We want to sell a benchtop water purifier to small labs that wash glassware and make up solutions. They have a tap, a socket and a crowded bench, but nowhere to run a waste line. Plan on 2,000 a year. It has to turn tap water (1.5 to 5 bar, 5 to 40 °C, up to 150 mg/L of salts counted as calcium carbonate) into water of 1 µS/cm or better, free of particles over 0.2 µm. A litre should take three minutes at most, and a set of consumables should give at least 150 litres. People must see at a glance when the water is no longer good.

Users want a hand piece on a hose. Parked on the unit, it fills a one-litre beaker, 105 mm across, with 190 mm clear under it, and swings at least 35° to either side. Lifted off, it rinses glassware a metre away. Squeezing it should take under 30 N, with a way to keep it running hands-free. Someone will lean on it when parked, say 20 N, or squeeze it with 60 N.

The unit gets 300 x 300 mm of bench and 450 mm under a shelf; only the hand piece, the place it parks in, its hose and the plugged-in tube and cord may stick out. Keep it under 8 kg, filled. The feed tube is 6 mm outside, 4 mm inside. Power is 100 V through a standard C13 cord. Consumables come out at the front without tools. Whatever stands under pressure must bear three times its working pressure. It gets splashed, and wiped with 70% ethanol.

The designer's answer:

**Purifying without a drain or much power**

A litre in three minutes is 0.33 L/min. Distilling that takes about 2.6 MJ/kg, or 14 kW, far beyond a 100 V socket. Reverse osmosis at 1.5 bar would need over 3 m² of membrane for 20 L/h (at about 4 L/h per m² and bar), and it sends part of the feed to waste. Ion exchange needs neither pump nor drain, so tap pressure drives everything.

Water of 150 mg/L carries 3 meq/L. For 150 L that is 0.45 equivalents, or 0.75 L of mixed-bed resin at about 0.6 eq/L. I take 0.9 L, in a tube of 69 mm bore and 242 mm length. Activated carbon goes first, because chlorine attacks the resin. A 0.1 µm hollow-fibre filter goes last and also catches resin fines.

**Pressure that stands when nobody is drawing water**

With the valve in the hand piece, the whole circuit stays under pressure. An orifice alone would limit flow but let 5 bar stand in the cartridges; the proof load would then be 15 bar, or 1.5 x 69 / (2 x 3) = 17 MPa in a 3 mm polypropylene wall. A regulator at the inlet holds 1.5 bar instead, and the same wall sees 5.2 MPa at proof. After it, a 1 mm orifice passes about 0.5 L/min at 1 bar. The orifice is a length of 6 mm acetal rod, pushed into the regulator's port and an elbow.

Wetted parts are plastics, EPDM and stainless steel. Brass would give ions back to the water.

**Cartridges through the front**

The three cartridges stand side by side in spring clips on the rear wall. The resin cartridge with its caps and elbows is 80 mm wide and 333 mm tall, and passes a front opening of 206 x 338 mm. That leaves only 1 mm at its right side, so it must come out straight. Five thumb-latched couplings, valved on both halves, connect the cartridges. The filter's outlet has a plain push-in elbow instead, so the filter connects in one place and one way up.

Caps are spin-welded to the shells. A screwed cap would invite refilling and add a large seal under constant pressure.

**A steel box with a moulded face**

A moulded cabinet would need several large tools for 2,000 units. Laser-cut and folded 1 mm steel needs none, and gives the mains parts an earthed wall to stand on. Base, wall and front frame are spot-welded and powder-coated; the right panel and lid lift off after one thumb screw. The door is moulded ABS, because it needs a hollow front, a lamp boss and many screw bosses in one piece.

The hollow makes room for the beaker. Swung fully aside, the nozzle is 70 mm in front of the cabinet's front edge. A flat door face 23 mm forward would leave 47 mm, less than the beaker's 52.5 mm radius. The hollow leaves 59 mm.

**One outlet for parking and rinsing**

A fixed spout plus a hand piece would need two valves. Instead one gun hangs nozzle-down in a swivelling holder. Two trunnions rest in notches in a folded steel channel, and a 6 mm aluminium fork keeps the barrel upright. The nozzle's tip is 213 mm above the bench. The holder turns 42.5° each way, until its legs meet the bracket's tongue; a nylon washer and a wave washer give friction.

A 20 N hand on the grip acts 122.5 mm from the pivot, a moment of 2,450 N mm. The 4 mm bracket tongue, 20 mm wide with a 5.3 mm hole, has a modulus of 39 mm³ there, so it sees 62 MPa. The lower bracket screws are pulled with about 46 N each. The same hand tips the cabinet about its front feet with 20 x 157 = 3.1 N m, against some 6.4 N m from its 70 N weight.

**A valve that a hand can hold open**

The valve spring has a rate of 4.3 N/mm. It presses the poppet on its seat with 17 N, and reaches 40 N at full opening, 5.3 mm later. The lever meets the stem 33.5 mm from its pivot and the fingers at about 67.5 mm, so the hand feels 20 N, or about 22 N with seal friction. A 60 N squeeze ends on the butt of the grip, with the spring still 4 mm from solid. A wire loop swings under the squeezed lever to hold it.

The gun is polypropylene. Thick solid walls would sink and warp, so grip and head are hollow round narrow water passages. Crown and butt close the hollows by ultrasonic welding, at the price of two visible seams. Sixteen 0.6 mm holes give a soft shower of about 1.8 m/s.

The hose is a polyurethane coil: 20 turns of 30 mm diameter, plus a 325 mm tail, make up 2.2 m of its 2.5 m.

**Mains next to water**

The resin cartridge's upper coupling stands as high as the mains parts, so height alone won't keep water off them. A flame-retardant ABS cover on a foam gasket closes over the switched inlet, the 5 V supply and the earth stud. Only 5 V leaves it, to a small board in the door.

Two stainless electrodes 2 mm apart sit in the outlet stream. Alternating pulses keep them from being plated. The reading isn't corrected for temperature: at about 2% per kelvin, 5 °C water that would measure 1 µS/cm at 25 °C reads 0.6. So the lamp is to be green below a reading of 0.6 µS/cm, flash green above it and turn red from 2. The board's circuit and program, for pulses and lamp alike, aren't in the model yet.

**Making and assembling 2,000 a year**

Sheet parts ask for one bend radius and holes clear of the bends. Moulded parts ask for draft and even walls. Poppet, valve nut and electrodes are turned, which leaves no parting line across a seal. Cartridge shells are cut from tube and turned to a taper. Regulator, couplings, fittings, clips, hinges, inlet, supply, fibre bundle and coil are bought.

Base, wall and frame are joined first. Feet, ports, clips, regulator, cell and mains parts follow; then the mains cover, the filled cartridges and their tubes. The door is built up with board and holder, then hung and strapped. The finished gun is docked and its coil joined. Side panel and lid close the box after the tests for leaks, flow and earth.

**Check against the brief**

- Bench space: met. 267 x 271 mm with both ports, 396 mm high; the holder, which may stick out, reaches up to 48 mm further forward.
- Mass: met, about 7 kg filled; the cabinet's sheet steel is 3.3 kg of it.
- Flow: a litre in two minutes by the orifice sum. At 1.5 bar feed, 0.33 L/min needs only 0.44 bar across the orifice; the other losses are to be tested.
- Purity and 150 L: about 180 L by the resin sum, to be tested.
- Particles: met at the filter, by its 0.1 µm rating; what the cell, hose and gun shed after it is to be tested.
- Warning: not shown yet. With a limit of 1 µS/cm, 5 °C water that would measure 1 / 0.6 = 1.7 at 25 °C would still show green; with 0.6, steady green means 1 µS/cm or better from 5 °C up, but only if cell and board read exactly. Their errors and the water's true temperature coefficient must be worked out, and the limit lowered to suit. The price is an early warning: 40 °C water flashes from 0.6 / 1.3 = 0.46 µS/cm. How many litres that costs is to be tested.
- Beaker and swing: met, 213 mm clear and 42.5° each way.
- Reach: a metre is under half the hose's length; the coil's pull is to be tested.
- Squeeze: met with the hand at the middle of the lever, about 22 N; a single finger near its front end needs more. A loop holds it for hands-free filling.
- Leaning and hard squeezing: the bracket sees 62 MPa, and its steel yields at 235; door, holder and lever are to be tested.
- Front change without tools: met. In clips 1.2 mm thick the resin cartridge would need an estimated 40 N pull, which depends on friction in the clips. At mid-height, 198 mm up, that would make 7.9 N m and tip the cabinet, which stands with 6.4. So the large clips are 0.8 mm thick: the pull falls with the cube, to about 12 N, or 2.4 N m. That is less than the weight of the cartridge, about 1.3 kg or 13 N, so the unit must be carried upright; the clips' hold is to be tested. The filter's outlet stays open and drips when its tube is off.
- Three times working pressure: met by calculation for the cartridge shells and caps at 4.5 bar: 5.2 MPa in the large shell and 0.45 x 34.5² / (2 x 15 x 3) = 6 MPa at the crown of its caps, where polypropylene yields at over 20 MPa even at 40 °C. The couplings, rated 8 bar, and the push-in fittings, rated 10, cover 4.5 as well; the welds, the conductivity cell, the gun and its hose are to be tested. The feed side must bear 15 bar. A regulator rated for just 5 bar would have no reserve, so the type to buy takes 10 bar, and its maker must vouch for 15. Not shown for the feed port, which is rated 10 bar: it works at half its rating, and can stay if it passes a test at 15 bar. The tube from there to the regulator must pass the same test.
- Feed tube and cord: met, by a 6 mm push-in port and a C14 inlet.
- Splashes and ethanol: the cover shields the mains parts from inside. The rear wall has no vent slots, which would be open to spray from behind, since the supply delivers only about 0.1 W; its warmth under the closed cover and the inlet's tightness to spray are to be tested. Ethanol on the ABS door is to be tested.

One more trade-off: the side panel lifts 371 mm, so the unit must come out from under its shelf for that service.

design.py (build123d, millimetres) builds the pieces and their assembly, and ends with product, the parts list, where each made piece names the folder of its shop programs. Its other words: bodies: what moves as one, the first standing still; joins: how the copies of a body hold; joints: a tree, each at 0 in the pose drawn; stops: copies that meet at the end of a range; followers: pushed along until they touch; springs: their two ends; order: each copy with the way it comes from, and how far; show: about six seconds of the product at work; slings: cloth or cord fast to two bodies; bends: pressed aside as the other moves; yearly: how many are made in a year; spec: the ratings, loads, sizes and flows of such a product; harnesses: wires and cables with their ends, holds and runs, cut to length; fills: oil, gas, sand, potting or vacuum in a vessel, not drawn. Part 1 of 3:

FILE: design.py
"""Benchtop cartridge deioniser with a hand gun on a swivelling holder."""

from functools import cache
from math import cos, pi, radians, sin, sqrt, tan

from build123d import *


X, Y, Z = Vector(1, 0, 0), Vector(0, 1, 0), Vector(0, 0, 1)
UP, DOWN = (Align.CENTER, Align.CENTER, Align.MIN), (Align.CENTER, Align.CENTER, Align.MAX)
CUT, SIDES = Mode.SUBTRACT, (-1, 1)
PLASTIC, DRAFT = 2.5, tan(radians(1))  # moulded walls
PILOT, PILOT_DEPTH, SCREW_BOSS = 2.3, 9.5, 6.5  # for tapping screws 2.9
CLEAR_M2, CLEAR_M3, CLEAR_M4, CLINCH_M3, CLINCH_M4 = 2.4, 3.4, 4.5, 4.2, 5.4
TUBE, TUBE_BORE, SOCKET, COLLET = 6, 4, 15, 5.92  # push-in joints for tube 6 x 4
PORT, PORT_PITCH, PORT_DEPTH = 9.73, 0.907, 9  # G1/8
GUN_THREAD, GUN_PITCH = 13.16, 1.337  # G1/4

# Cabinet
WIDTH, DEPTH, HEIGHT, FOOT_H = 250, 204, 396, 8
SHEET, BEND, PLAY, CORNER_GAP = 1, 2, 0.6, 0.5  # thickness, outer bend radius, room between coated panels, and between folded legs
BASE_H, LID_H, RETURN = 12, 15, 15
SIDE_LIP = 6  # ends clear of the door's magnet, wherever the panel stands in its play
FLOOR, LEFT, REAR = FOOT_H + SHEET, 2 * SHEET - WIDTH / 2, DEPTH - 2 * SHEET  # inner faces
POST = -LEFT - SHEET - PLAY  # the side panel lies against the posts
PANEL_LOW, PANEL_TOP = FOOT_H + BEND, HEIGHT - SHEET - BEND
PANEL_H, PANEL_MID = PANEL_TOP - PANEL_LOW, (PANEL_TOP + PANEL_LOW) / 2
OPENING = (206, 338)
FEET = [(114 * s, DEPTH / 2 + 91 * t) for s in SIDES for t in SIDES]
LID_SCREW_Z = 387

# Door
DOOR_RIM, DOOR_FACE, DOOR_LOW, DOOR_TOP, DOOR_CORNER, DOOR_EDGE = -2, -23, 11, 395.5, 7, 3
BOSS_FRONT, BOSS_SHOULDER, BOSS_ROOT = -51, (38, -42), 44
RECESS_W, RECESS_TOP, RECESS_CORNER, RECESS_FLOOR, RECESS_R = 213, 232, 15, -9, 560
GROOVE_W, GROOVE_DEPTH, GROOVE_PITCH, GROOVE_Z = 3, 1.2, 35, (22, 224)
SLOT_Z, WINDOW_W = (247.5, 279.5), 56
LAMP_Z, LAMP_DISH, LAMP_HOLE = 334, 13, 5.2
BOARD, BOARD_Y, BOARD_HOLES, LAMP_PITCH = (42, 60, 1.6), -38, (32, 50), 2.54
HINGE_X, KNUCKLE, HINGE_Z, LEAF, LIFT, LEAF_HOLES = -124.5, 7, (65, 335), 20, 15, [(12.5, 5.5), (12.5, 14.5)]
MAGNET_AT, MAGNET_H = (109, 262), 5
BRACKET_Y, BRACKET_T, BRACKET, BRACKET_Z, BRACKET_HOLES = -10, 4, (122, 46), 264, (108, 30)
DOOR_OPEN, STRAP_AT, STRAP_STAGGER, STRAP_W, STRAP_T, STRAP_END = 100, (-66, 374.5), 16, 11, 1, 10

# Holder: x runs outward from its pivot, z = 0 is the top of its floor
PIVOT, SWIVEL = Vector(0, -24, 250), 25
HOLDER_L, HOLDER_W, HOLDER_H, HOLDER_T, HOLDER_HEEL = 73, 34, 28.5, 1.5, 2
NOTCH_X, NOTCH_W, NOTCH_FLOOR = 55, 11, 13.2
EYE_R, TONGUE_W, PIVOT_D, WASHER_T = 10, 20, 5, 1
DOCK, DOCK_PLAY, MOUTH = 62.5, 0.2, 14  # the barrel's place, its room in the fork, and the gap between the fork's horns
FORK_W, FORK_H = HOLDER_W - 4 * HOLDER_T, 6
FORK_SCREWS = [Vector(68, 11.7 * s, 0) for s in SIDES]

# Gun: z runs up the barrel from the holder's floor, x along the grip
BARREL_D, COLLAR_D, COLLAR_Z, HEAD_Z, HEAD_TOP = 18, 20.5, (-14, -9), 37, 72
BAND_Z = (-1, 7.5)  # where the barrel is as thick as its collar, and bears in the fork
BARREL_BORE, THROAT_D, THROAT_Z, RISER_D, PASSAGE_D, PASSAGE_Z = 9, 7.6, 35.5, 4, 2.5, 61.4  # the way from valve to nozzle
NOZZLE_THREAD, NOZZLE_GRIP, NOZZLE_DEPTH, NOZZLE_L, NOZZLE_TIP, JET_D, JET_L = 14, 5, 5.2, 23, 7.6, 0.6, 1.2
JET_RINGS = [(0, 1), (1.1, 5), (2.1, 10)]  # radius, holes
GRIP = [(3, 16, 37, 70), (26, 20.5, 37.5, 71.5), (45, 22, 41, 74), (60, 22.5, 42, 76.5), (75, 22.5, 42.5, 78.5), (88, 22, 42, 77)]  # x, width, low, high
GRIP_ROOM = [(31, 15.5, 45.5, 69), (62, 16.4, 45, 73.9), (88, 17, 44.5, 74.5)]
BUTT = [GRIP[-1], (96, 19.5, 43.5, 71.5), (95, 22, 42, 73), (104, 22, 42, 73)]  # the waist, then the collar
CROWN = [(HEAD_TOP, BARREL_D, -9, 25), (76, 17.5, -8.7, 18), (80, 16, -7.5, 12.5)]  # z, width, from x, to x
HEAD_ROOM = [(38, 12.6, -6.3, 20.9), (HEAD_TOP, 13.4, -6.7, 21.3)]
INLET_Z, GUN_FITTING_L, FITTING_GLAND = 57, 23, (18, 1.6)
FITTING_NOSE, FITTING_DEPTH = 11, 10  # the fitting's nose lands on the port's floor
PIPE_D, PIPE_BORE, PIPE_TIP, PIPE_SHOULDER, PIPE_END = (11.8, 10.7), (4.6, 5.8), 8.5, 88.8, 92.3  # the way from butt to valve
WELD_LIP = (3, 1.3)  # crown and butt are welded over the body's dry hollows, and leave two seams
MELT = 0.3  # the interference of their shear joints, which melts away
HANGER_AT, HANGER_D, HANGER_HOLE, HANGER_T = (-17.5, 22.5), 18, 10, 4
VALVE_X, VALVE_Z, VALVE_BOSS, VALVE_THREAD = 26, 30, 24, 16
CHAMBER_D, CHAMBER_TOP, GALLERY_D, GALLERY_Z = 12, 68, 15, (10, 12.5)  # the plain gallery lies beyond the thread
NUT_AF, NUT_H = 18, 7.5
NUT_RELIEF, NUT_THREAD_END, NUT_CROSS, NUT_GROOVE, NUT_SEAT, NUT_BORE, NUT_THROAT, SEAT_D = 2.5, 9, 11, 14.5, 18, 5.5, 6.5, 8
GLAND_W, GLAND_DEPTH = 2, 1.2  # grooves for O-rings of 1.5 cord
RELIEF_D, SLEEVE_D, SLEEVE_GROOVE_D = 14, CHAMBER_D - 0.2, CHAMBER_D - 2 * GLAND_DEPTH
NUT_LEAD, NUT_LEAD_TAPER = 0.9, tan(radians(20))  # leads the nut's O-ring into the valve's mouth, to ISO 3601-2
STEM_D, WAIST_D, BEAD_D, SEAL_NECK, POPPET_D, GUIDE_D = 5.35, 3.1, 5.2, 4, 9, 6.5
STEM_GROOVE, WAIST_Z, SEAL_Z, POPPET_TOP, POPPET_L = 15, (19, 31), 33, 36, 38.5
TRUNNION_D, TRUNNION_L, PIN_D, PIN_L, PIN_SEAT, PIN_GRIP = 10.6, 4.7, 4, 32, 3.92, 3.7
LEVER_PIVOT, LEVER_EYE = (NOTCH_X - DOCK, NOTCH_FLOOR + TRUNNION_D / 2), PIN_D + 0.2
PAD_Z = 19.5  # the released lever stands clear of the stem, so the seat takes the whole spring
LEVER_BACK = [(32, 21.8), (45, 31.5), (67, 38), (87, 40), (97.4, 40)]
LEVER_BELLY = [(34, 6), (43, 9), (55, 18.5), (72, 25)]
LEVER_PLAN = [(-16, 12), (34, 12), (60, 7.5), (99, 7)]  # x, half width
LEVER_HEEL = 12  # the web ends here, and stops on the barrel
LOOP_PIVOT, LOOP_L, LOOP_LEAN, LOOP_WIRE, LOOP_R, LOOP_HALF, LOOP_END, LOOP_TAB = (98.5, 60), 38.5, 17, 1.2, 1.8, 11.6, 8.2, 3
LOOP_FREE = 35  # where a rib on the far side stops it
SPRING_D, SPRING_WIRE, SPRING_L = 9.5, 1.1, CHAMBER_TOP - PAD_Z - POPPET_TOP

# Coiled tube: its axis sags through these points, and its last turn runs out into the straight tail
COIL_R, COIL_TURNS, COIL_AXIS = 15, 20, [(-155, 83, 303), (-176, 41, 217), (-185, -38, 167)]
COIL_END, TAIL_WAY, TAIL_L = [(-197, -49, 172), (-192, -59, 153), (-190, -78, 148)], -Y, 325

# Water circuit
RESIN_D, RESIN_L, SMALL_D, SMALL_L, SHELL_T = 75, 242, 50, 100, 3
WELD_TAPER, WELD_L, WELD_TRAVEL = tan(radians(15)), 4, 1.2  # cap and shell are drawn as their tapers first touch; the spin weld closes them up by WELD_TRAVEL
CAP_SKIRT, CAP_T, CAP_BOSS, CAP_PORT, DOME, DISC_T, DISC_ROOM = 8, 3, 17, 8, 0.2, 3, WELD_TRAVEL + 3.2  # a dome rises by DOME x its diameter
BUNDLE_SEAT, BUNDLE_DEPTH, BUNDLE_LEAD, BUNDLE_GLAND, BUNDLE_RING = 45, 12, (0.7, 2), 9, (41, 2.5)
CLIP_H, CLIP_STAND, CLIP_BACK, CLIP_SCREWS, CLIP_PRELOAD = 20, 11, 32, 18, 0.4
CLIP_T, CLIP_MOUTH, CLIP_ARCH = (0.8, 0.8), (62, 59), (1.5, 0.5)  # large, small
ELBOW_REACH, STUD_REACH, ELBOW_H, BULKHEAD_REACH, BULKHEAD_D, FITTING_H = 19, 22, 11, 17, 14, 19
PLUG_D, PLUG_TIP, COUPLER_MOUTH, COUPLER_REACH, LATCH_AT, LATCH_TRAVEL = 8, 25, 10, 50, 12.5, 1.5  # from the elbow's axis
COUPLER_D, LATCH_SPRING_D, LATCH_SPRING_WIRE, LATCH_SPRING_L = 17, 4.6, 0.5, 5
LATCH_SEAT = Vector(COUPLER_D / 2 + LATCH_TRAVEL - LATCH_SPRING_L, 0, LATCH_AT + 4)  # the floor of the spring's pocket
RESIN = Vector(62, REAR - CLIP_STAND - RESIN_D / 2, HEIGHT / 2)
CARBON, FILTER = (Vector(x, REAR - CLIP_STAND - SMALL_D / 2, 152) for x in (-10, -69))
RESIN_CLIPS = [RESIN + Z * z for z in ((RESIN_L - CLIP_H) / 2 - CAP_SKIRT, -100)]  # the upper cap rests on the upper clip
SMALL_CLIPS = [centre + Z * z for centre in (CARBON, FILTER) for z in ((SMALL_L - CLIP_H) / 2 - CAP_SKIRT, -29)]
FEED, OUTLET = Vector(103, REAR + SHEET, 32), Vector(LEFT - SHEET, 68, 305)
REGULATOR, REGULATOR_REACH, REGULATOR_PORT, REGULATOR_SCREWS = Vector(-30, 40, FLOOR), 30, 18, 20
ORIFICE_L, ORIFICE_D, ORIFICE_BORE, ORIFICE_LAND = 34, 1, 3.6, 6
CELL, CELL_W, CELL_L, CELL_BORE, CELL_SCREWS = Vector(LEFT + 12.5, 85, 175), 25, 50, 8.8, [(-8.5, -14), (8.5, 14)]
SPOT_D, SPOT_DEPTH, ELECTRODE_GLAND = 17, 0.5, 8.1  # fittings and electrodes are screwed home on spot faces
PORT_SEAT, ELECTRODE_SEAT = CELL_L / 2 - SPOT_DEPTH, CELL_W / 2 - SPOT_DEPTH
ELECTRODE_AF, ELECTRODE_HEAD, ELECTRODE_THREAD, ELECTRODE_TIP, ELECTRODE_L, TERMINAL_D, TERMINAL_L = 10, 7, (1.5, 8), 3.8, 11, 4, 9

# Mains compartment
COVER, COVER_AT, COVER_FLANGE, COVER_T, COVER_R, COVER_SCREWS = (134, 82, 62), (-49, 325), (4, 13), 2, 6, (80, 99)
GASKET_W, GASKET_T, GASKET_GAP, WIRE_NOTCH, WIRE_EXIT = 6, 3, 2, 8, Vector(-42, REAR - 7, COVER_AT[1] - COVER[1] / 2)
SUPPLY, SUPPLY_SCREWS, TERMINALS, TERMINAL_X, TERMINAL_PITCH = Vector(-80, REAR, 329), 39, ("L", "N", "FG", "-V", "+V"), 23, 7.62
INLET, INLET_CUT, INLET_DEPTH = Vector(-2, REAR + SHEET, 332), (27.5, 47.5), 24
ROCKER_TILT, ROCKER_W, ROCKER_WELL, ROCKER_PIN, ROCKER_STEM = 9, 12.6, (19.2, 13, 16), (2, 15), (4.6, 11.5)  # pin and stem: across, long
ROCKER_SPRING_D, ROCKER_SPRING_WIRE, ROCKER_SPRING_L = 2.8, 0.35, 6
PLUNGER_T, PLUNGER_W, PLUNGER_SHANK, PLUNGER_STROKE = 3, 10, 5.5, 0.8
BLADE_L, BLADE_W, BLADE_T, BLADE_PITCH, BLADE_TILT, BLADE_CREST = 8, 3, 0.5, 7, 15, 13  # the crest lies so far under the rocker's pivot
PLUNGER_REACH = (BLADE_CREST * cos(radians(BLADE_TILT)) - PLUNGER_T / 2) / cos(radians(BLADE_TILT + ROCKER_TILT))  # from the pivot to the centre of its nose
EARTH = Vector(-8, REAR, 296)
GROMMET_HOLE, FRAME_GROMMET = 10, Vector(-112, SHEET, 130)

# Screw places
BOARD_SCREWS = [Vector(s * BOARD_HOLES[0] / 2, BOARD_Y, LAMP_Z + t * BOARD_HOLES[1] / 2) for s in SIDES for t in SIDES]
BRACKET_SCREWS = [Vector(s * BRACKET_HOLES[0] / 2, BRACKET_Y, BRACKET_Z + t * BRACKET_HOLES[1] / 2) for s in SIDES for t in SIDES]
DOOR_LEAF_SCREWS = [Vector(HINGE_X + x, SHEET - KNUCKLE, z + up) for z in HINGE_Z for x, up in LEAF_HOLES]
FRAME_LEAF_SCREWS = [Vector(HINGE_X + x, SHEET, z - down) for z in HINGE_Z for x, down in LEAF_HOLES]
MAGNET = Vector(MAGNET_AT[0], SHEET - MAGNET_H, MAGNET_AT[1])
HINGE_AT = Vector(HINGE_X, SHEET - KNUCKLE / 2, 0)
STRAP_ON_FRAME, STRAP_ON_DOOR = Vector(STRAP_AT[0], SHEET, STRAP_AT[1]), Vector(STRAP_AT[0] + STRAP_STAGGER, BRACKET_Y, STRAP_AT[1])
STRAP_L = ((STRAP_ON_DOOR + Y * STRAP_T / 2 - HINGE_AT).rotate(Axis.Z, -DOOR_OPEN) - (STRAP_ON_FRAME - Y * STRAP_T / 2 - HINGE_AT)).length  # hole to hole
STRAP_FOLD = (SHEET - BRACKET_Y - STRAP_T) / 2
STRAP_LEG = (STRAP_L - STRAP_STAGGER - pi * STRAP_FOLD) / 2
CLIP_HOLES = [Vector(c.X + s * CLIP_SCREWS / 2, REAR, c.Z) for c in RESIN_CLIPS + SMALL_CLIPS for s in SIDES]
COVER_HOLES = [Vector(COVER_AT[0] + s * COVER_SCREWS[0] / 2, REAR, COVER_AT[1] + t * COVER_SCREWS[1] / 2) for s in SIDES for t in SIDES]
SUPPLY_HOLES = [SUPPLY + X * (s * SUPPLY_SCREWS / 2) for s in SIDES]
CELL_HOLES = [Vector(LEFT, CELL.Y + y, CELL.Z + z) for y, z in CELL_SCREWS]
REGULATOR_HOLES = [REGULATOR + Y * (s * REGULATOR_SCREWS / 2) for s in SIDES]


def at(point, way=Z, x=None):
    """The place at a point whose z axis points that way."""
    return Plane(point, x_dir=x, z_dir=way).location


def on(place, x=0, y=0, z=0):
    return (place * Pos(x, y, z)).position


def turned(*profile):
    """A profile of (diameter, z) corners, revolved about z."""
    with BuildPart() as part:
        with BuildSketch(Plane.XZ):
            Polygon([(d / 2, z) for d, z in profile], align=None)
        revolve(axis=Axis.Z)
    return part.part


def ring(bore, outside, length):
    return turned((bore, 0), (outside, 0), (outside, length), (bore, length))


def hexagon(flats, low, high, bore=0):
    with BuildPart() as part:
        with BuildSketch(Plane.XY.offset(low)):
            RegularPolygon(flats / 2, 6, major_radius=False)
            if bore:
                Circle(bore / 2, mode=CUT)
        extrude(amount=high - low)
    return part.part


def lofted(rows, plane=Plane.YZ, ruled=False):
    """A body through round-ended sections: rows of (station, width, from, to)."""
    with BuildPart() as part:
        for station, width, low, high in rows:
            with BuildSketch(plane.offset(station)), Locations((0, (low + high) / 2)):
                SlotOverall(high - low, width, rotation=90)
        loft(ruled=ruled)
    return part.part


def flange(middle, out, up, length, height, wing=0, t=SHEET):
    """A bend of inner radius t and its leg, on a sheet's outer edge; wings lengthen the leg to close a corner."""
    section = Plane(middle, out, out.cross(up))
    with BuildPart() as part:
        with BuildSketch(section):
            with Locations((0, 2 * t)):
                Circle(2 * t)
                Circle(t, mode=CUT)
            Rectangle(2 * t, 2 * t, align=Align.MIN, mode=Mode.INTERSECT)
        extrude(amount=length / 2, both=True)
        with BuildSketch(section), Locations((t, 2 * t)):
            Rectangle(t, height - 2 * t, align=Align.MIN)
        extrude(amount=length / 2 + wing, both=True)
    return part.part


def tray(length, width, height):
    with BuildPart() as part:
        Box(length - 2 * BEND, width - 2 * BEND, SHEET, align=UP)
        for s in SIDES:
            add(flange((s * (length / 2 - BEND), 0, 0), X * s, Z, width - 2 * BEND, height, BEND))
            add(flange((0, s * (width / 2 - BEND), 0), Y * s, Z, length - 2 * BEND, height, SHEET - CORNER_GAP))
    return part.part


# ---- Cabinet


def make_base():
    with BuildPart() as base:
        with Locations((0, DEPTH / 2, FOOT_H)):
            add(tray(WIDTH, DEPTH, BASE_H))
        with Locations(FEET):
            Hole(CLINCH_M4 / 2)
        with Locations(REGULATOR_HOLES):
            Hole(CLEAR_M3 / 2)
    return base.part


def upright(y, inward, left, left_leg):
    """An upright panel with a leg at the left, a post at the right and a ledge for the lid."""
    with BuildPart() as panel:
        with Locations(((left + POST) / 2, y + inward.Y * SHEET / 2, PANEL_MID)):
            Box(POST - left - 2 * BEND, SHEET, PANEL_H)
        add(flange((left + BEND, y, PANEL_MID), -X, inward, PANEL_H, left_leg))
        add(flange((POST - BEND, y, PANEL_MID), X, inward, PANEL_H, RETURN))
        add(flange((0, y, PANEL_TOP), Z, inward, WIDTH - 2 * RETURN, RETURN))
    return panel.part


def make_wall():
    with BuildPart() as wall:
        add(upright(REAR + SHEET, -Y, LEFT - SHEET, REAR - PLAY))
        for d, way, places in ((CLEAR_M3, Y, CLIP_HOLES + COVER_HOLES + SUPPLY_HOLES), (CLEAR_M3, X, CELL_HOLES), (4, Y, [EARTH]),
                               (CLINCH_M4, Y, [(0, REAR, LID_SCREW_Z)]), (BULKHEAD_D + 0.5, Y, [FEED]), (BULKHEAD_D + 0.5, X, [OUTLET])):
            with Locations([at(place, way) for place in places]):
                Cylinder(d / 2, 4 * SHEET, mode=CUT)
        with BuildSketch(Plane.XZ.offset(-REAR)), Locations((INLET.X, INLET.Z)):
            RectangleRounded(*INLET_CUT, 1)
        extrude(amount=-SHEET, mode=CUT)
    return wall.part


def make_frame():
    with BuildPart() as frame:
        add(upright(SHEET, Y, LEFT, RETURN))
        with BuildSketch(Plane.XZ.offset(-SHEET)):
            with Locations((0, HEIGHT / 2)):
                RectangleRounded(*OPENING, 8)
            with Locations([(p.X, p.Z) for p in FRAME_LEAF_SCREWS + [STRAP_ON_FRAME]]):
                Circle(CLINCH_M3 / 2)
            with Locations((FRAME_GROMMET.X, FRAME_GROMMET.Z)):
                Circle(GROMMET_HOLE / 2)
            with Locations((STRAP_ON_DOOR.X, STRAP_ON_DOOR.Z)):  # gives access to the strap's screw on the door
                Circle(4)
        extrude(amount=-SHEET, mode=CUT)
    return frame.part


def make_side_panel():
    """It stands in the base, and its lips pass round the posts; base and lid trap its ends."""
    outside, width = POST + PLAY + SHEET, DEPTH + 2 * PLAY - 2 * BEND
    low, high = FOOT_H + BASE_H + PLAY, HEIGHT - LID_H - PLAY
    with BuildPart() as side:
        with Locations((outside - SHEET / 2, DEPTH / 2, FLOOR)):
            Box(SHEET, width, PANEL_TOP - FLOOR, align=UP)
        for s in SIDES:
            add(flange((outside, (DEPTH + s * width) / 2, (low + high) / 2), Y * s, -X, high - low, SIDE_LIP))
    return side.part


def make_lid():
    """The thumb screw draws its rear lip against the wall, so its play lies at the front."""
    with BuildPart() as lid:
        with Locations(at((0, DEPTH / 2 - PLAY, HEIGHT), -Z, X)):
            add(tray(WIDTH + 2 * PLAY, DEPTH + 2 * PLAY, LID_H))
        with Locations(at((0, DEPTH, LID_SCREW_Z), Y)):
            Cylinder(CLEAR_M4 / 2, 4 * SHEET, mode=CUT)
    return lid.part


def cover_form(inset):
    length, width, depth = COVER
    with BuildPart() as form:
        with BuildSketch(Plane.XY.offset(GASKET_GAP)):
            RectangleRounded(length - 2 * inset, width - 2 * inset, COVER_R - inset)
        extrude(amount=depth - GASKET_GAP - inset, taper=1.5)
        fillet(form.faces().sort_by(Axis.Z)[-1].edges(), COVER_T + 1 - inset)
    return form.part


def make_mains_cover():
    """A seamless insulating tub on a gasket, built on the wall's face. Its bosses land on the wall; the low-voltage lead leaves by a notch underneath."""
    length, width, _ = COVER
    with BuildPart() as cover:
        with BuildSketch(Plane.XY.offset(GASKET_GAP)):
            RectangleRounded(length + 2 * COVER_FLANGE[0], width + 2 * COVER_FLANGE[1], COVER_R + COVER_FLANGE[0])
        extrude(amount=PLASTIC)
        add(cover_form(0))
        add(cover_form(COVER_T), mode=CUT)
        with GridLocations(*COVER_SCREWS, 2, 2):
            add(turned((0, 0), (SCREW_BOSS, 0), (SCREW_BOSS, GASKET_GAP), (SCREW_BOSS - 0.3, PILOT_DEPTH), (0, PILOT_DEPTH)))
            Cone(PILOT / 2 + 0.05, PILOT / 2 - 0.05, PILOT_DEPTH, align=UP, mode=CUT)
        with BuildSketch(Plane.XZ.offset(width / 2 - 2 * COVER_T)), Locations((WIRE_EXIT.X - COVER_AT[0], 0)):
            Trapezoid(WIRE_NOTCH + 1, REAR - WIRE_EXIT.Y + WIRE_NOTCH / 2, 87, align=(Align.CENTER, Align.MIN))
        extrude(amount=2 * COVER_FLANGE[1], mode=CUT)
    return cover.part


def make_gasket():
    """At its free thickness; the cover squeezes it by a third."""
    with BuildPart() as gasket:
        with BuildSketch():
            for out, mode in ((GASKET_W - COVER_T, Mode.ADD), (-COVER_T, CUT)):
                RectangleRounded(COVER[0] + 2 * out, COVER[1] + 2 * out, COVER_R + out, mode=mode)
        extrude(amount=GASKET_T)
    return gasket.part


# ---- Door


def recess_floor(inset):
    """The drum that gives the lower recess its hollow floor."""
    with BuildPart() as drum, Locations((0, RECESS_FLOOR - RECESS_R, 0)):
        Cylinder(RECESS_R + inset, 2 * HEIGHT)
    return drum.part


def door_form(inset):
    """The door as a solid, or the room that lies inset within it; both run on past the rim."""
    (x, y), past = BOSS_SHOULDER, 8
    back, front = DRAFT * (past - DOOR_RIM), DRAFT * (DOOR_RIM - DOOR_FACE)
    with BuildPart() as recess:
        with BuildSketch(Plane.XZ), Locations((0, RECESS_TOP - 1 + inset)):
            RectangleRounded(RECESS_W - 2 + 2 * inset, HEIGHT, RECESS_CORNER + inset, align=(Align.CENTER, Align.MAX))
        extrude(amount=60, taper=-2)
        add(recess_floor(inset), mode=Mode.INTERSECT)
    with BuildPart() as grooves:
        with Locations([(k * GROOVE_PITCH, RECESS_FLOOR, GROOVE_Z[0] - inset) for k in range(-2, 3)]):
            Box(GROOVE_W + 2 * inset, 16, GROOVE_Z[1] - GROOVE_Z[0] + 2 * inset, align=UP)
        add(recess_floor(GROOVE_DEPTH + inset), mode=Mode.INTERSECT)
    with BuildPart() as form:
        with BuildSketch() as plan:
            with BuildLine():
                half = [(x, y), (BOSS_ROOT, DOOR_FACE), (WIDTH / 2 - front, DOOR_FACE), (WIDTH / 2 + back, past)]
                Polyline(half + [(-u, v) for u, v in half[::-1]])
                ThreePointArc((-x, y), (0, BOSS_FRONT), (x, y))
            make_face()
            for corner, radius in zip(half, (12, 6, DOOR_CORNER)):
                fillet([v for v in plan.vertices() if abs(abs(v.X) - corner[0]) + abs(v.Y - corner[1]) < 0.01], radius)
            if inset:
                offset(amount=-inset)
        extrude(amount=HEIGHT + 1)
        with BuildSketch(Plane.YZ):
            Polygon((past, DOOR_LOW + inset - back), (past, DOOR_TOP - inset + back), (-60, DOOR_TOP - inset - 60 * DRAFT), (-60, DOOR_LOW + inset + 60 * DRAFT), align=None)
        extrude(amount=WIDTH, both=True, mode=Mode.INTERSECT)
        fillet([e for e in form.faces().sort_by(Axis.Z)[-1].edges() if e.center().Y < 0], DOOR_EDGE - inset)
        add(recess.part, mode=CUT)
        if not inset:
            fillet([e for e in form.edges() if (box := e.bounding_box()).max.Y < DOOR_FACE + 0.01 and RECESS_TOP / 2 < box.max.Z < SLOT_Z[0]], DOOR_EDGE)
        add(grooves.part, mode=CUT)
        low, high = SLOT_Z[0] - inset, SLOT_Z[1] + inset
        with BuildSketch(Plane.YZ):  # the slot that the holder swings in
            Polygon((DOOR_FACE + inset, low), (DOOR_FACE + inset, high), (-60, high + 40 * DRAFT), (-60, low - 40 * DRAFT), align=None)
        extrude(amount=BOSS_ROOT + 10, both=True, mode=CUT)
    return form.part


def hinge_notches():
    with BuildPart() as notches:
        with BuildSketch(Plane.XZ.offset(KNUCKLE - SHEET + 0.5)), Locations([(HINGE_X, z - LIFT / 2 - 1) for z in HINGE_Z]):
            Rectangle(KNUCKLE + 2, 2 * LEAF + LIFT + 3)
        extrude(amount=-KNUCKLE, taper=-2)
    return notches.part


def make_door():
    bosses = [at(place, -Y) for place in BOARD_SCREWS + BRACKET_SCREWS + DOOR_LEAF_SCREWS + [MAGNET, STRAP_ON_DOOR]]
    with BuildPart() as room:
        add(door_form(PLASTIC))
        with Locations(bosses):
            Cone(SCREW_BOSS / 2, SCREW_BOSS / 2 + 0.25, 20, align=UP, mode=CUT)
        with BuildSketch(Plane(STRAP_ON_DOOR - Y, -X, -Y)):  # a rib takes the strap's pull
            Rectangle(20, 1.3, align=(Align.MIN, Align.CENTER))
        extrude(amount=20, taper=-0.75, mode=CUT)
    with BuildPart() as door:
        add(door_form(0))
        split(bisect_by=Plane.XZ.offset(-DOOR_RIM))
        add([room.part, hinge_notches()], mode=CUT)
        with Locations((0, DOOR_FACE, sum(SLOT_Z) / 2)):
            Box(WINDOW_W, 3 * PLASTIC, SLOT_Z[1] - SLOT_Z[0] - 0.6, mode=CUT)
        with Locations(at((0, BOSS_FRONT, LAMP_Z), Y)):
            Cone(LAMP_DISH / 2 + 0.5, LAMP_HOLE / 2, 1.6, align=UP, mode=CUT)
            Cylinder(LAMP_HOLE / 2, 2 * PLASTIC, align=UP, mode=CUT)
        for boss in bosses:  # cored down to the wall
            depth = boss.position.Y - DOOR_FACE - PLASTIC if boss.position.Y > DOOR_FACE else PILOT_DEPTH - 0.5
            with Locations(boss):
                Cone(PILOT / 2 + 0.05, PILOT / 2 - 0.1, depth, align=UP, mode=CUT)
    return door.part


def make_strap():
    """Webbing that stops the open door; it lies folded toward the hinge. Built from its hole on the frame."""
    far = 2 * STRAP_FOLD + STRAP_T
    with BuildPart() as strap:
        with BuildSketch(Plane.XZ):
            with BuildLine():
                leg = Line((-STRAP_END, 0), (STRAP_LEG, 0))
                TangentArc(leg @ 1, (STRAP_LEG, far), tangent=X)
                Line((STRAP_LEG, far), (-STRAP_STAGGER - STRAP_END, far))
                offset(amount=STRAP_T, side=Side.RIGHT)
            make_face()
        extrude(amount=STRAP_W / 2, both=True)
        with Locations((0, 0, 0), (-STRAP_STAGGER, 0, far)):
            Hole(CLEAR_M3 / 2, STRAP_T)
    return strap.part


# ---- Holder


def make_bracket():
    """Closes the door's window; its tongue carries the holder, and stops it both ways. Built about the pivot."""
    t, back, middle = BRACKET_T, BRACKET_Y + BRACKET_T - PIVOT.Y, BRACKET_Z - PIVOT.Z
    root = FORK_H + WASHER_T + 2 * t
    with BuildPart() as bracket:
        with BuildSketch(Plane.XZ.offset(-back)):
            with Locations((0, middle)):
                RectangleRounded(*BRACKET, 3)
                with GridLocations(*BRACKET_HOLES, 2, 2):
                    Circle(CLEAR_M3 / 2, mode=CUT)
            with Locations((0, root)):
                Rectangle(TONGUE_W + 2 * t, BRACKET[1], align=(Align.CENTER, Align.MAX), mode=CUT)
                with GridLocations(TONGUE_W + t, 0, 2, 1):
                    SlotOverall(2 * t, t, rotation=90, mode=CUT)
        extrude(amount=t)
        add(flange((0, back, root), -Z, -Y, TONGUE_W, back, t=t))
        with Locations((0, 0, FORK_H + WASHER_T)):
            Cylinder(EYE_R, t, align=UP)
            Hole(PIVOT_D / 2 + 0.15)
    return bracket.part


def dock_seat(play):
    """A keyhole: the barrel drops in from above, and only the nozzle's tip passes between the horns."""
    with BuildSketch() as seat, Locations((DOCK, 0)):
        Circle(COLLAR_D / 2 + play)
        Rectangle(COLLAR_D, MOUTH + 2 * play, align=(Align.MIN, Align.CENTER))
    return seat.sketch


def make_holder():
    """The gun hangs by its trunnions in the two notches."""
    t, length, middle = HOLDER_T, HOLDER_L + HOLDER_HEEL, (HOLDER_L - HOLDER_HEEL) / 2
    with BuildPart() as holder:
        with BuildSketch():
            with Locations((middle, 0)):
                Rectangle(length, HOLDER_W - 4 * t)
            Circle(EYE_R)
            Circle(PIVOT_D / 2, mode=CUT)
            add(dock_seat(2 * DOCK_PLAY), mode=CUT)
            with Locations(FORK_SCREWS):
                Circle(CLEAR_M2 / 2, mode=CUT)
        extrude(amount=-t)
        for s in SIDES:
            add(flange((middle, s * (HOLDER_W / 2 - 2 * t), -t), Y * s, Z, length, HOLDER_H, t=t))
        with BuildSketch(Plane.XZ), Locations((NOTCH_X, HOLDER_H - t)):
            SlotOverall(2 * (HOLDER_H - t - NOTCH_FLOOR), NOTCH_W, rotation=90)
        extrude(amount=HOLDER_W, both=True, mode=CUT)
        fillet(holder.edges().filter_by(Axis.Y).group_by(Axis.Z)[-1], 1)
    return holder.part


def make_fork():
    """The holder's backbone, from the pivot to the seat that keeps the barrel upright."""
    with BuildPart() as fork:
        with BuildSketch() as plan:
            Rectangle(HOLDER_L, FORK_W, align=(Align.MIN, Align.CENTER))
            Circle(EYE_R)
            Circle(PIVOT_D / 2 + 0.05, mode=CUT)
            add(dock_seat(DOCK_PLAY), mode=CUT)
            fillet(plan.vertices().filter_by_position(Axis.X, DOCK, HOLDER_L + 1), 0.8)
            with Locations(FORK_SCREWS):
                Circle(1, mode=CUT)
        extrude(amount=FORK_H)
    return fork.part


# ---- Gun

UPWARD = Plane((0, 0, 0), -Y, Z)  # sections up the barrel
SPOUT_Z, RISER_TOP = COLLAR_Z[0] - NOZZLE_GRIP, PASSAGE_Z + PASSAGE_D / 2


def barrel_bore():
    return turned((0, SPOUT_Z), (BARREL_BORE, SPOUT_Z), (THROAT_D, THROAT_Z), (RISER_D + 0.6, HEAD_Z), (RISER_D, RISER_TOP), (0, RISER_TOP))


def valve_bore(cored=False):
    """Cored with draft; the tap drill then sizes the gallery."""
    gland, top, (low, high) = RELIEF_D + 2 * GLAND_DEPTH, CHAMBER_TOP - VALVE_Z, GALLERY_Z
    tapped = [(VALVE_THREAD, NUT_RELIEF), (VALVE_THREAD, low), (GALLERY_D, low), (GALLERY_D, high)]
    wall = [(GALLERY_D, NUT_RELIEF), (GALLERY_D - 0.4, high + 0.2)] if cored else tapped
    mouth = [(gland + 2 * NUT_LEAD * NUT_LEAD_TAPER, 0), (gland, NUT_LEAD), (gland, NUT_RELIEF)]
    bore = turned((0, 0), *mouth, *wall, (CHAMBER_D, high + (GALLERY_D - CHAMBER_D) / 2), (CHAMBER_D, NUT_SEAT), (CHAMBER_D - 0.4, top), (0, top))
    return Pos(VALVE_X, 0, VALVE_Z) * bore


def along_inlet(*profile):
    """A profile of (diameter, x) corners, revolved about the inlet's axis."""
    return at(Z * INLET_Z, X, Y) * turned((0, profile[0][1]), *profile, (0, profile[-1][1]))


def pipe_bore():
    return along_inlet((PIPE_BORE[0], VALVE_X), (PIPE_BORE[1], PIPE_END))


def grip_room():
    """The dry hollow round the inlet pipe."""
    with BuildPart() as room:
        add(lofted(GRIP_ROOM, ruled=True))
        with Locations((VALVE_X, 0, 0)):
            Hole(CHAMBER_D / 2 + 2, 2 * HEAD_TOP)
        add(along_inlet((PIPE_D[0], VALVE_X), (PIPE_D[1], GRIP[-1][0])), mode=CUT)
    return room.part


def head_room():
    """The dry hollow round the valve, the barrel's riser and the web that holds the passage between them."""
    floor, shoulder = HEAD_ROOM[0][0], VALVE_Z + GALLERY_Z[1]
    with BuildPart() as room:
        add(lofted(HEAD_ROOM, UPWARD))
        with Locations((VALVE_X, 0, 0)):
            add(turned((0, floor), (VALVE_THREAD + 4, floor), (VALVE_THREAD + 3.6, shoulder), (CHAMBER_D + 3.6, shoulder + 4), (CHAMBER_D + 3, HEAD_TOP), (0, HEAD_TOP)), mode=CUT)
        add(turned((0, floor), (RISER_D + 3.6, floor), (RISER_D + 3, RISER_TOP + 2), (0, RISER_TOP + 2)), mode=CUT)
        with BuildPart(mode=CUT):
            with BuildSketch(Plane.XY.offset(floor)):
                Rectangle(VALVE_X, PASSAGE_D + 3.2, align=(Align.MIN, Align.CENTER))
            extrude(amount=RISER_TOP + 2 - floor, taper=0.6)
            split(bisect_by=Plane(Z * (PASSAGE_Z + 2 * PASSAGE_D), z_dir=-X - Z))
    return room.part


def gun_form():
    (low, high), (foot, top) = COLLAR_Z, BAND_Z
    with BuildPart() as body:
        with BuildSketch(Plane.XY.offset(HEAD_Z)) as head, Locations((sum(CROWN[0][2:]) / 2, 0)):
            SlotOverall(CROWN[0][3] - CROWN[0][2], BARREL_D)
        extrude(amount=HEAD_TOP - HEAD_Z)
        extrude(head.sketch, -2, taper=74)
        add(turned((0, SPOUT_Z), (NOZZLE_THREAD, SPOUT_Z), (NOZZLE_THREAD, low), (BARREL_D, low), (COLLAR_D, low + 2), (COLLAR_D, high - 1.5), (BARREL_D, high + 1),
                   (BARREL_D, foot - 3), (COLLAR_D, foot), (COLLAR_D, top), (BARREL_D, top + 1.5), (BARREL_D, HEAD_Z), (0, HEAD_Z)))
        with Locations((VALVE_X, 0, VALVE_Z)):
            add(turned((0, 0), (VALVE_BOSS - 2, 0), (VALVE_BOSS, 1.5), (VALVE_BOSS, 8), (17, 20), (0, 20)))
        add(lofted(GRIP))
        add(along_inlet((PIPE_D[1], GRIP[-1][0]), (PIPE_D[1], PIPE_SHOULDER), (PIPE_TIP, PIPE_SHOULDER), (PIPE_TIP, PIPE_END - 1), (PIPE_TIP - 0.6, PIPE_END)))
        with BuildSketch(Plane.XZ), Locations(HANGER_AT):
            Circle(HANGER_D / 2)
            Rectangle(12, HANGER_D, align=(Align.MIN, Align.CENTER))
            Circle(HANGER_HOLE / 2, mode=CUT)
        extrude(amount=HANGER_T / 2, both=True)
        with Locations([at((LEVER_PIVOT[0], 0, LEVER_PIVOT[1]), Y * s, X) for s in SIDES]):  # the pin's boss, seat and lead-in
            Cone(4.5, 4.3, BARREL_D / 2 - 0.1, align=UP)
            add(turned((0, 0), (PIN_SEAT, 0), (PIN_SEAT, BARREL_D / 2 - 1), (PIN_D + 0.4, BARREL_D / 2), (0, BARREL_D / 2)), mode=CUT)
    return body.part


def make_gun_body():
    with BuildPart() as body:
        add(gun_form())
        add([barrel_bore(), valve_bore(), pipe_bore(), grip_room(), head_room()], mode=CUT)
        with Locations(at(Z * PASSAGE_Z, X - Z)):  # drilled through the valve's mouth, from the gallery to the top of the riser
            Cylinder(PASSAGE_D / 2, VALVE_X * sqrt(2), align=UP, mode=CUT)
    return body.part


def weld_lip(mouth, *steps):
    """Rows within a mouth of the body, from steps of (depth, inset)."""
    station, width, low, high = mouth
    return [(station - depth, width - 2 * inset, low + inset, high - inset) for depth, inset in steps]


LIP_OUTSIDE = (WELD_LIP[0], 0.15), (1.8, 0.05), (1.4, -MELT), (0, -MELT)  # a pilot, then the step that shears and melts
LIP_INSIDE = WELD_LIP, (0, WELD_LIP[1])


def make_crown():
    mouth = (*HEAD_ROOM[-1][:3], VALVE_X - CHAMBER_D / 2 - 1.55)
    with BuildPart() as crown:
        add(lofted(CROWN, UPWARD))
        fillet(crown.faces().sort_by(Axis.Z)[-1].edges(), 3.5)
        add(lofted(weld_lip(mouth, *LIP_OUTSIDE), UPWARD, ruled=True))
        add(lofted(weld_lip(mouth, *LIP_INSIDE) + [(CROWN[-1][0] - PLASTIC, 9, -4.5, 11)], UPWARD, ruled=True), mode=CUT)
    return crown.part


def butt_room():
    """The dry hollow round the port's boss, and the socket in which the pipe's O-ring seals."""
    start, end, gland = BUTT[0][0], BUTT[-1][0], PIPE_TIP + 2 * GLAND_DEPTH
    with BuildPart() as room:
        add(lofted(weld_lip(GRIP_ROOM[-1], *LIP_INSIDE) + [(BUTT[2][0], 14.1, 46, 69.7), (end - 3.5, 13.8, 46.2, 69.5)], ruled=True))
        add(along_inlet((GUN_THREAD + 3.4, start), (GUN_THREAD + 4, end)), mode=CUT)
        add(along_inlet((gland + 1, start), (gland, PIPE_SHOULDER + 0.2), (gland, PIPE_END - 1.2), (PIPE_TIP + 0.2, PIPE_END - 1.2), (PIPE_TIP + 0.1, PIPE_END + 0.2)))
    return room.part


def butt_port():
    """G1/4, with a recess that holds the O-ring and a floor against which the fitting is done up tight."""
    end, (recess, depth) = BUTT[-1][0], FITTING_GLAND
    floor = end - FITTING_DEPTH
    return along_inlet((PIPE_BORE[0], PIPE_END + 0.2), (PIPE_BORE[0], floor), (FITTING_NOSE + 0.3, floor), (FITTING_NOSE + 0.3, end - PORT_DEPTH),
                       (GUN_THREAD, end - PORT_DEPTH), (GUN_THREAD, end - depth), (recess, end - depth), (recess, end))


def make_butt():
    end, (x, z) = BUTT[-1][0], LOOP_PIVOT
    with BuildPart() as butt:
        add(lofted(BUTT[2:]))
        fillet(butt.faces().sort_by(Axis.X)[-1].edges(), 1.5)
        add([lofted(BUTT[:2]), lofted(weld_lip(GRIP_ROOM[-1], *LIP_OUTSIDE), ruled=True)])
        with Locations(Pos(x, 0, z) * Rot(0, LOOP_LEAN - LOOP_FREE, 0) * Pos(LOOP_WIRE / 2 + 0.05, -LOOP_HALF - 1.2, -2)):
            Box(1.2, 3.2, 7, align=(Align.MIN, Align.MIN, Align.MAX))
        add([butt_room(), butt_port()], mode=CUT)
        with Locations([at((x, s * (LOOP_END - 0.6), z), Y * s) for s in SIDES]):
            add(turned((0, 0), (1.4, 0), (1.4, 2.5), (3, 3.5), (0, 3.5)), mode=CUT)  # countersunk for the wire's bend
    return butt.part


def lever_belly(rise=0):
    """The lever's finger side, from the pivot to the tip; it ends square to the loop, which so latches past centre."""
    lean, reach = radians(LOOP_LEAN), LOOP_L - LOOP_WIRE / 2
    seat, along = Vector(LOOP_PIVOT) - Vector(sin(lean), cos(lean)) * reach, Vector(cos(lean), -sin(lean))
    with BuildLine() as belly:
        Polyline((LEVER_PIVOT[0] - 6.5, LEVER_PIVOT[1] - 6.5), (LEVER_HEEL, 10.5), (22, LEVER_BELLY[0][1]), LEVER_BELLY[0])
        Spline(*LEVER_BELLY, seat - along * 3, tangents=(X, along))
        Line(seat - along * 3, seat + along * 11)
    return Pos(0, rise) * Wire(belly.edges())


def above_belly(rise):
    belly = lever_belly(rise)
    with BuildSketch() as room:
        with BuildLine():
            add(belly)
            Polyline(belly @ 0, belly @ 0 + Y * 60, belly @ 1 + Y * 60, belly @ 1)
        make_face()
    return room.sketch


def lever_plan(inset, taper):
    with BuildPart() as plan:
        with BuildSketch() as outline:
            half = [(x - inset, w - inset) for x, w in LEVER_PLAN]
            Polygon([(x, -w) for x, w in half] + half[::-1], align=None)
            fillet(outline.vertices().sort_by(Axis.X)[2:-2], 60)
        extrude(amount=45, taper=taper)
    return plan.part


def make_lever():
    (x, z), belly = LEVER_PIVOT, lever_belly()
    with BuildPart() as channel:
        with BuildSketch(Plane.XZ):
            add(above_belly(PLASTIC + 0.3))
            with Locations((LEVER_HEEL, 0)):
                Rectangle(40, 80, align=(Align.MAX, Align.CENTER))
        extrude(amount=15, both=True)
        add(lever_plan(PLASTIC + 0.3, -0.5), mode=Mode.INTERSECT)
        with BuildSketch(Plane.XY.offset(PAD_Z)), Locations((VALVE_X, 0)):  # the rib that pushes the poppet
            Rectangle(10, 2)
        extrude(amount=-PAD_Z, taper=-0.5, mode=CUT)
    with BuildPart() as lever:
        with BuildSketch(Plane.XZ) as side:
            with BuildLine():
                add(belly)
                Polyline(belly @ 0, (x - 6.5, z + 7.5), (0, z + 7.5), (16, LEVER_BACK[0][1]), LEVER_BACK[0])
                Spline(*LEVER_BACK)
                Line(LEVER_BACK[-1], belly @ 1)
            make_face()
            fillet(side.vertices().filter_by_position(Axis.X, x, VALVE_X), 15)
            fillet(side.vertices().sort_by(Axis.X)[:2], 4)
            fillet(side.vertices().sort_by(Axis.X)[-2:], 2)
        extrude(amount=15, both=True)
        add(lever_plan(0, 0.5), mode=Mode.INTERSECT)
        fillet([e for e in lever.edges() if abs(e.center().Y) > 1], 1.6)
        add(channel.part, mode=CUT)
        with Locations(at((x, 0, z), Y)):
            Hole(LEVER_EYE / 2)
    return lever.part


def make_trunnion():
    """Pressed on each end of the lever's pin."""
    return turned((PIN_D + 0.4, 0), (TRUNNION_D, 0), (TRUNNION_D, TRUNNION_L - 0.3), (TRUNNION_D - 0.6, TRUNNION_L), (0, TRUNNION_L), (0, PIN_GRIP), (PIN_D - 0.1, PIN_GRIP), (PIN_D - 0.1, 0.25))


def make_valve_nut():
    """Guides the poppet and carries its seat; the water leaves by the cross hole."""
    with BuildPart() as nut:
        add(hexagon(NUT_AF, -NUT_H, 0, NUT_BORE))
        add(turned((NUT_BORE, 0), (RELIEF_D, 0), (RELIEF_D, NUT_RELIEF), (VALVE_THREAD, NUT_RELIEF), (VALVE_THREAD, NUT_THREAD_END - 0.7), (VALVE_THREAD - 1.4, NUT_THREAD_END),
                   (SLEEVE_D, NUT_THREAD_END), (SLEEVE_D, NUT_GROOVE), (SLEEVE_GROOVE_D, NUT_GROOVE), (SLEEVE_GROOVE_D, NUT_GROOVE + GLAND_W), (SLEEVE_D, NUT_GROOVE + GLAND_W),
                   (SLEEVE_D, NUT_SEAT - 0.3), (SLEEVE_D - 0.6, NUT_SEAT), (SEAT_D, NUT_SEAT), (NUT_THROAT, NUT_SEAT - (SEAT_D - NUT_THROAT) / 2),
                   (NUT_THROAT, NUT_THREAD_END), (NUT_BORE, NUT_THREAD_END - 0.3)))
        with Locations(at((0, 0, NUT_CROSS), X)):
            Hole(1.5)
    return nut.part


def make_poppet():
    low, high = WAIST_Z
    return turned((0, 0), (STEM_D - 1, 0), (STEM_D, 0.5), (STEM_D, STEM_GROOVE), (WAIST_D, STEM_GROOVE), (WAIST_D, STEM_GROOVE + GLAND_W), (STEM_D, STEM_GROOVE + GLAND_W),
                  (STEM_D, low), (WAIST_D, low), (WAIST_D, high), (BEAD_D, high), (BEAD_D, SEAL_Z - 1), (SEAL_NECK, SEAL_Z - 1), (SEAL_NECK, SEAL_Z + 1),
                  (POPPET_D, SEAL_Z + 1), (POPPET_D, POPPET_TOP), (GUIDE_D, POPPET_TOP), (GUIDE_D, POPPET_L), (0, POPPET_L))


def make_nozzle():
    """The O-ring's seat is smaller than the thread's core; the flutes give the fingers a grip, and hold it while the mould's core unscrews."""
    step, floor, seat = -NOZZLE_DEPTH, -NOZZLE_GRIP - GLAND_DEPTH, NOZZLE_THREAD - 1.3
    with BuildPart() as nozzle:
        add(turned((NOZZLE_THREAD, 0), (BARREL_D, 0), (BARREL_D - 0.4, -8), (10.5, -12), (9, -14.5), (NOZZLE_TIP, -NOZZLE_L), (0, -NOZZLE_L),
                   (0, JET_L - NOZZLE_L), (5.2, JET_L - NOZZLE_L), (6, -11), (BARREL_BORE - 0.1, -8), (BARREL_BORE, floor), (seat, floor), (seat, step), (NOZZLE_THREAD, step)))
        with PolarLocations(BARREL_D / 2 + 1.2, 12):
            Cone(1.85, 1.4, 12, align=DOWN, mode=CUT)
        for radius, count in JET_RINGS:
            with PolarLocations(radius, count):
                Hole(JET_D / 2)
    return nozzle.part


LOOP_HALF_PATH = [(LOOP_END, 0), (LOOP_HALF, 0), (LOOP_HALF, -LOOP_L), (LOOP_TAB, -LOOP_L)]
LOOP_PATH = LOOP_HALF_PATH + [(0, -LOOP_L - LOOP_TAB)] + [(-x, y) for x, y in LOOP_HALF_PATH[::-1]]


def make_loop():
    with BuildPart() as loop:
        with BuildLine():
            FilletPolyline(LOOP_PATH, radius=LOOP_R)
        with BuildSketch(Plane(LOOP_PATH[0], z_dir=X)):
            Circle(LOOP_WIRE / 2)
        sweep()
    return loop.part


def make_spring(d, wire, length):
    return ring(d - 2 * wire, d, length)


# ---- Water circuit


def make_shell(d, length, bored=False):
    """Each end is turned to the weld's taper; a bored one has a seat with a lead-in for the fibre bundle's O-ring."""
    flare, lead = BUNDLE_LEAD
    with BuildPart() as shell:
        Cylinder(d / 2, length)
        Hole(d / 2 - SHELL_T)
        with Locations([at(Z * (s * length / 2), Z * -s) for s in SIDES]):
            add(turned((d - 2 * WELD_TAPER * WELD_L, 0), (d, 0), (d, WELD_L)), mode=CUT)
            if bored:
                add(turned((0, 0), (BUNDLE_SEAT + 2 * flare, 0), (BUNDLE_SEAT, lead), (BUNDLE_SEAT, BUNDLE_DEPTH), (0, BUNDLE_DEPTH)), mode=CUT)
    return shell.part


def cap_height(d):
    return DISC_ROOM + DOME * d + CAP_PORT

def make_cap(d):
    """An elliptical head with a G1/8 port. The spin welder drives it by four ribs; 0.3 a side melts off the taper, and the skirt's gap traps the flash."""
    pocket, inside, outside, rise, top = d / 2 - WELD_TAPER * (WELD_L + WELD_TRAVEL), d / 2 - SHELL_T, d / 2 + 2.3, DOME * d, cap_height(d)
    with BuildPart() as room:
        with BuildSketch(Plane.XZ):
            with Locations((0, DISC_ROOM)):
                Ellipse(inside, rise)
                Rectangle(d, d, align=Align.MIN, mode=Mode.INTERSECT)
            Polygon((0, -CAP_SKIRT), (d / 2 + 0.5, -CAP_SKIRT), (d / 2 + 1.5 * WELD_TAPER, -WELD_L - 1.5), (pocket, WELD_TRAVEL),
                    (pocket - 0.04, DISC_ROOM), (0, DISC_ROOM), align=None)
        revolve(axis=Axis.Z)
    with BuildPart() as cap:
        with BuildSketch(Plane.XY.offset(DISC_ROOM)), PolarLocations(0, 2, 45, 180):
            Rectangle(0.7 * d, 2.2)
        extrude(amount=rise + CAP_T + 1, taper=1)
        with BuildSketch(Plane.XZ):
            with Locations((0, DISC_ROOM)):
                Ellipse(outside, rise + CAP_T)
                Rectangle(d, d, align=Align.MIN, mode=Mode.INTERSECT)
            Polygon((0, -CAP_SKIRT), (outside + 0.2, -CAP_SKIRT), (outside, DISC_ROOM), (CAP_BOSS / 2 + 0.4, DISC_ROOM), (CAP_BOSS / 2, top), (0, top), align=None)
        revolve(axis=Axis.Z)
        add(room.part, mode=CUT)
        Hole(PORT / 2)
    return cap.part


def make_disc(d):
    """Pressed against the ledge in its cap; once welded, the shell's end traps it."""
    return Pos(0, 0, DISC_ROOM) * ring(0, d - 2.7, -DISC_T)


def make_orifice():
    """1 mm passes 0.5 L/min at the 1 bar that the regulator has to spare."""
    point = ORIFICE_LAND + 0.3 * (ORIFICE_BORE - ORIFICE_D)
    return turned((ORIFICE_D, 0), (TUBE - 1, 0), (TUBE, 0.5), (TUBE, ORIFICE_L - 0.5), (TUBE - 1, ORIFICE_L), (ORIFICE_BORE, ORIFICE_L), (ORIFICE_BORE, point), (ORIFICE_D, ORIFICE_LAND))


def make_cell():
    with BuildPart() as cell:
        Box(CELL_W, CELL_W, CELL_L)
        Hole(CELL_BORE / 2)
        with Locations([at(Z * (s * PORT_SEAT), Z * s) for s in SIDES]):
            Cylinder(SPOT_D / 2, SPOT_DEPTH, align=UP, mode=CUT)
            Cylinder(PORT / 2, PORT_DEPTH, align=DOWN, mode=CUT)
        with Locations([at(Y * (s * ELECTRODE_SEAT), Y * s) for s in SIDES]):
            Cylinder(SPOT_D / 2, SPOT_DEPTH, align=UP, mode=CUT)
            Cylinder(ELECTRODE_GLAND / 2, GLAND_DEPTH, align=DOWN, mode=CUT)
        with Locations(at((0, 0, 0), Y)):
            Hole(2.5)
        with Locations([at((-CELL_W / 2, y, z), X) for y, z in CELL_SCREWS]):
            Cylinder(PILOT / 2, PILOT_DEPTH, align=UP, mode=CUT)
    return cell.part


def make_electrode():
    """Screwed home, two face each other 2 mm apart: a cell constant of about 0.6 /cm. The pin takes a 4 mm bullet receptacle."""
    start, end = ELECTRODE_THREAD
    with BuildPart() as electrode:
        add(hexagon(ELECTRODE_AF, -ELECTRODE_HEAD, 0))
        add(turned((0, 0), (ELECTRODE_TIP, 0), (ELECTRODE_TIP, start), (5, start), (5, end - 0.6), (ELECTRODE_TIP, end), (ELECTRODE_TIP, ELECTRODE_L), (0, ELECTRODE_L)))
        with Locations(at(Z * -ELECTRODE_HEAD, -Z)):
            add(make_pin(TERMINAL_D, TERMINAL_L))
    return electrode.part


def make_board():
    with BuildPart() as board:
        with BuildSketch():
            Rectangle(*BOARD[:2])
            with GridLocations(*BOARD_HOLES, 2, 2):
                Circle(1.6, mode=CUT)
            with GridLocations(LAMP_PITCH, 0, 2, 1):
                Circle(0.45, mode=CUT)
        extrude(amount=BOARD[2])
    return board.part


# ---- Bought parts


@cache
def make_screw(d, length, point=0.4, head=5.5, high=2.4):
    """Pan head with a cross recess; a tapping screw has a long point."""
    with BuildPart() as screw:
        add(turned((0, -length), (d - point, -length), (d, point - length), (d, 0), (head, 0), (head, high / 2), (0.62 * head, high), (0, high)))
        with Locations((0, 0, high)), PolarLocations(0, 2, 0, 180):
            Box(head / 2, 0.7, high, mode=CUT)
    return screw.part


def make_thumb_screw():
    with BuildPart() as screw:
        add(turned((0, -8), (3.2, -8), (4, -7.6), (4, 0), (15.2, 0), (16, 0.4), (16, 3.1), (15.2, 3.5), (0, 3.5)))
        with PolarLocations(8, 46):
            Box(0.6, 0.6, 7, rotation=(0, 0, 45), mode=CUT)
    return screw.part


@cache
def make_clinch_nut(d, shank, body, height):
    return turned((d, -0.9), (shank, -0.9), (shank, 0), (body, 0), (body, height), (d, height))


def make_pin(d, length):
    return turned((0, 0), (d, 0), (d, length - 0.4), (d - 0.8, length), (0, length))


def make_o_ring(bore, cord):
    with BuildPart() as seal:
        Torus((bore + cord) / 2, cord / 2)
    return seal.part


def make_foot():
    with BuildPart() as foot:
        Cone(7, 8, FOOT_H, align=DOWN)
        fillet(foot.edges().sort_by(Axis.Z)[0], 2)
        Cylinder(2, 8, align=UP)
    return foot.part
